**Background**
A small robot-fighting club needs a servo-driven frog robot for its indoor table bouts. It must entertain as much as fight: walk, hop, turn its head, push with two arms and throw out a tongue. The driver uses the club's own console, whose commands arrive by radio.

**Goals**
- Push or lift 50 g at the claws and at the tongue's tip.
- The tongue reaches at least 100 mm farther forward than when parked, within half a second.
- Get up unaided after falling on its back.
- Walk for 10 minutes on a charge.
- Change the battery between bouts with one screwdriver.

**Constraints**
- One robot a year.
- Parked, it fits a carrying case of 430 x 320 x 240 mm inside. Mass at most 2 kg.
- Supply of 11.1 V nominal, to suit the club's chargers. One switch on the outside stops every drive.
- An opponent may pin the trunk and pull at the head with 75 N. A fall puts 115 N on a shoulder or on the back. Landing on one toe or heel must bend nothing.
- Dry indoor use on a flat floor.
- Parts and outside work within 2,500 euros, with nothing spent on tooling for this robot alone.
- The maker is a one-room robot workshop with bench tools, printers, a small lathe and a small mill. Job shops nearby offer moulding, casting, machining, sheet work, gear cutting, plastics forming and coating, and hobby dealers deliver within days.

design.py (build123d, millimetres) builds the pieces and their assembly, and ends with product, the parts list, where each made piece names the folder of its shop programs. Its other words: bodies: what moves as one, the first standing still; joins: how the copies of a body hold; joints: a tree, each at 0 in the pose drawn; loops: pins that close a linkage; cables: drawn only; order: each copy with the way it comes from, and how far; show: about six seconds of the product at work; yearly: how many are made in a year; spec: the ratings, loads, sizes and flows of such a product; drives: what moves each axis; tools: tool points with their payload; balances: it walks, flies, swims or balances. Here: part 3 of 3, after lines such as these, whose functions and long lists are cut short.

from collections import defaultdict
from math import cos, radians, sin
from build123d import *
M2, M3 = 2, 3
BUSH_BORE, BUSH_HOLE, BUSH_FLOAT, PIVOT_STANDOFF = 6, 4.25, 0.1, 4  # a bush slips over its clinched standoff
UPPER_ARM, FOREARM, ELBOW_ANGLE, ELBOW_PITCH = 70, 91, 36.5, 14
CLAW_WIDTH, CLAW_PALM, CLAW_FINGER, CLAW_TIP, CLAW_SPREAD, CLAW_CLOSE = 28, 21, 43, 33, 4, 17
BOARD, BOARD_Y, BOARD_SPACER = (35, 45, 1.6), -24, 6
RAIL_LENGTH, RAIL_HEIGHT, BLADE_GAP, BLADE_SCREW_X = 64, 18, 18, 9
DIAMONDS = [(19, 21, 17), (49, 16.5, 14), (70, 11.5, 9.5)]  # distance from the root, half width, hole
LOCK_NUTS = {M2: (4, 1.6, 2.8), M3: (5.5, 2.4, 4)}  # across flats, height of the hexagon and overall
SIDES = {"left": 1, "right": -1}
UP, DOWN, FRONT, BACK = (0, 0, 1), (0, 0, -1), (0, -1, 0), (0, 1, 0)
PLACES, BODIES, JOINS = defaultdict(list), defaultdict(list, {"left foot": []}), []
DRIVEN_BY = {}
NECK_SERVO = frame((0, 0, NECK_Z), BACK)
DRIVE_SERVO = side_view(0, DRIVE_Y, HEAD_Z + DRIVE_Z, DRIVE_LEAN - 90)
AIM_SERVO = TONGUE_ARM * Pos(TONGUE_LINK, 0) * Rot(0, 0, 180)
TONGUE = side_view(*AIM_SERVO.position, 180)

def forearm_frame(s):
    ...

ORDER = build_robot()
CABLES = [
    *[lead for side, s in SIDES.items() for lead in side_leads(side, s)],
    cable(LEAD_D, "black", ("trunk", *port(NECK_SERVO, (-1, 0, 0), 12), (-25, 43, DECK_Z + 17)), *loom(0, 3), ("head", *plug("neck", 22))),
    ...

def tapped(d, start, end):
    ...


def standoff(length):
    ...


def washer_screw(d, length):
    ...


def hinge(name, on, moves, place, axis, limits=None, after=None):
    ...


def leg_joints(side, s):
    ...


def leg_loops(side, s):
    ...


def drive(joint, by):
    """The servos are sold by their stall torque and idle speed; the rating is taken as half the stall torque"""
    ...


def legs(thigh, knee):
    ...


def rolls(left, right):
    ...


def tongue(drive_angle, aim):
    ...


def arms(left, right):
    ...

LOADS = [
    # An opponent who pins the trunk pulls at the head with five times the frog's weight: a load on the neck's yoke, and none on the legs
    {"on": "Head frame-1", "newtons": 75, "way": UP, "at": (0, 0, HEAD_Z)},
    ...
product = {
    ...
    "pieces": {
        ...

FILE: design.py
        "Battery": {"bought": "lithium polymer battery pack 3S 11.1 V 850 mAh 30C with balance lead", "finish": "#30343c plastic", "grams": 76},
        "Voltage alarm": {"bought": "two-wire low-voltage alarm for a 3S pack, 9 to 13 V 0.02 A, set to 10.2 V", "finish": "black plastic", "material": "ABS", "grams": 3},
        "Alarm plug": {"bought": "JST XH keyed two-pin plug, 3 A", "finish": "white plastic", "material": "PA6", "grams": 0.3},
        "Balance cap": {"bought": "blind cap for a JST XH four-pin plug", "finish": "black plastic", "material": "ABS", "grams": 0.4},
        "Balance plug": {"bought": "JST XH keyed four-pin plug, 3 A", "finish": "white plastic", "material": "PA6", "grams": 0.5},
        "Battery pad": {"bought": "self-adhesive foam battery pad 60 x 30 x 2", "finish": "black rubber", "material": "foam", "grams": 1},
        "Pack stop": {"bought": "self-adhesive hard foam block 18 x 28 x 10", "finish": "black rubber", "material": "foam", "grams": 0.5},
        "Battery strap": {"bought": "hook-and-loop strap 10 x 150", "finish": "black fabric", "material": "fabric", "grams": 1},
        "Battery socket": {"bought": "XT30 keyed panel socket, 15 A, 30 A peak", "finish": "#d9a441 plastic", "material": "PA6", "grams": 3},
        "Fuse holder": {"bought": "mini blade fuse 15 A in a panel holder", "finish": "black plastic", "material": "PA6", "grams": 5},
        "Main switch": {"bought": "snap-in rocker switch 21 x 15, 12 V DC 25 A", "finish": "black plastic", "material": "PA6", "grams": 4},
        "Grommet": {"bought": "rubber grommet, bore 12, for a hole of 15", "finish": "black rubber", "material": "rubber"},
        **{f"{use} tie": {"bought": "cable tie 100 x 2.5", "finish": "black plastic", "material": "PA6"} for use in ("Loom", "Wall", "Thigh")},
        "Board spacer": {"bought": "brass hexagon spacer M2 x 6, tapped through", "finish": "brass", "material": "brass C360",
                         "threads": [tapped(M2, (0, 0, 0), (0, 0, BOARD_SPACER))]},
        **{f"Standoff {length}": standoff(length) for length in (34, 37)},
        # Every screw in a metal thread without a lock nut is set with threadlocker, and the pivots are greased
        **{f"Screw {size}": {"bought": f"ISO7045 {size}"} for size in ("M2x4", "M2x5", "M2x6", "M2x8", "M2x10", "M3x6", "M3x8", "M3x10")},
        **{f"Black screw {size}": {"bought": f"ISO7045 {size}", "finish": "blackened steel"} for size in ("M3x6", "M3x10")},
        "Sunk screw M2x8": {"bought": "ISO10642 M2x8", "finish": "zinc steel"},
        "Pivot screw": washer_screw(M3, 6),
        "Hub screw": washer_screw(M3, 12),
        "Spacer screw": washer_screw(M2, 10),
        "Pivot standoff": {"bought": f"STANDOFF M3x{PIVOT_STANDOFF}"},
        "Clinch nut M3": {"bought": "CLINCH M3"},
        "Stud M3x8": {"bought": "STUD M3x8"},
        "Lock nut M2": {"bought": "nylon-insert lock nut M2, 4 across flats, 2.8 high", "finish": "zinc steel", "material": "cold-heading steel C10C",
                        "threads": [tapped(M2, (0, 0, 0), (0, 0, LOCK_NUTS[M2][2]))]},
        "Lock nut M3": {"bought": "ISO10511 M3"},
    },
    "bodies": BODIES,
    "joins": JOINS,
    # The ranges are set in the controller, and its taught motions keep the limbs off each other and off the floor;
    "joints": [*[joint for side, s in SIDES.items() for joint in leg_joints(side, s)],
               hinge("neck", "trunk", "head", NECK_SERVO, UP, [-90, 90], after={**legs(60, 60), **arms(-70, -70)}),
               hinge("tongue drive", "head", "tongue link", DRIVE_SERVO, (-1, 0, 0), [0, 120]),
               hinge("tongue aim", "tongue link", "tongue", AIM_SERVO, (1, 0, 0), [0, 140], after={"tongue drive": 90})],
    "loops": [loop for side, s in SIDES.items() for loop in leg_loops(side, s)],
    "drives": [drive(joint, by) for joint, by in DRIVEN_BY.items()],
    "tools": [{"on": "Tongue blade-1", "at": tuple((TONGUE * Pos(RAIL_LENGTH + DIAMONDS[-1][0], 0)).position), "payload_kg": 0.05},
              *[{"on": f"Claw finger-{n}", "at": tuple((forearm_frame(s) * Pos(FOREARM + CLAW_FINGER + CLAW_TIP, 0)).position), "payload_kg": 0.05} for n, s in ((1, 1), (3, -1))]],
    "balances": True,
    "cables": CABLES,
    "order": ORDER,
    "show": [{"move": {**legs(55, 60), **arms(-25, -25)}, "seconds": 0.7},
             {"move": {"neck": -40, **arms(25, -55)}, "seconds": 0.5},
             {"move": tongue(110, 105), "seconds": 0.6},
             {"move": tongue(0, 0), "seconds": 0.6},
             {"move": {"neck": 50, **arms(-55, 25)}, "seconds": 0.7},
             {"move": {**rolls(20, -20), "right thigh": 45, "right knee": 50, **tongue(110, 105)}, "seconds": 0.6},
             {"move": {**tongue(0, 0), **rolls(0, 0), **legs(55, 60)}, "seconds": 0.6},
             {"move": {"neck": 0, **legs(15, 15), **arms(0, 0)}, "seconds": 0.6},
             {"move": {**legs(80, 85), **arms(-65, -65)}, "seconds": 0.4},
             {"move": {**legs(0, 0), **arms(0, 0)}, "seconds": 0.7}],
    "spec": {"size": [380, None, None], "grams": 1530, "volts": 11.1,
             "loads": LOADS},
}
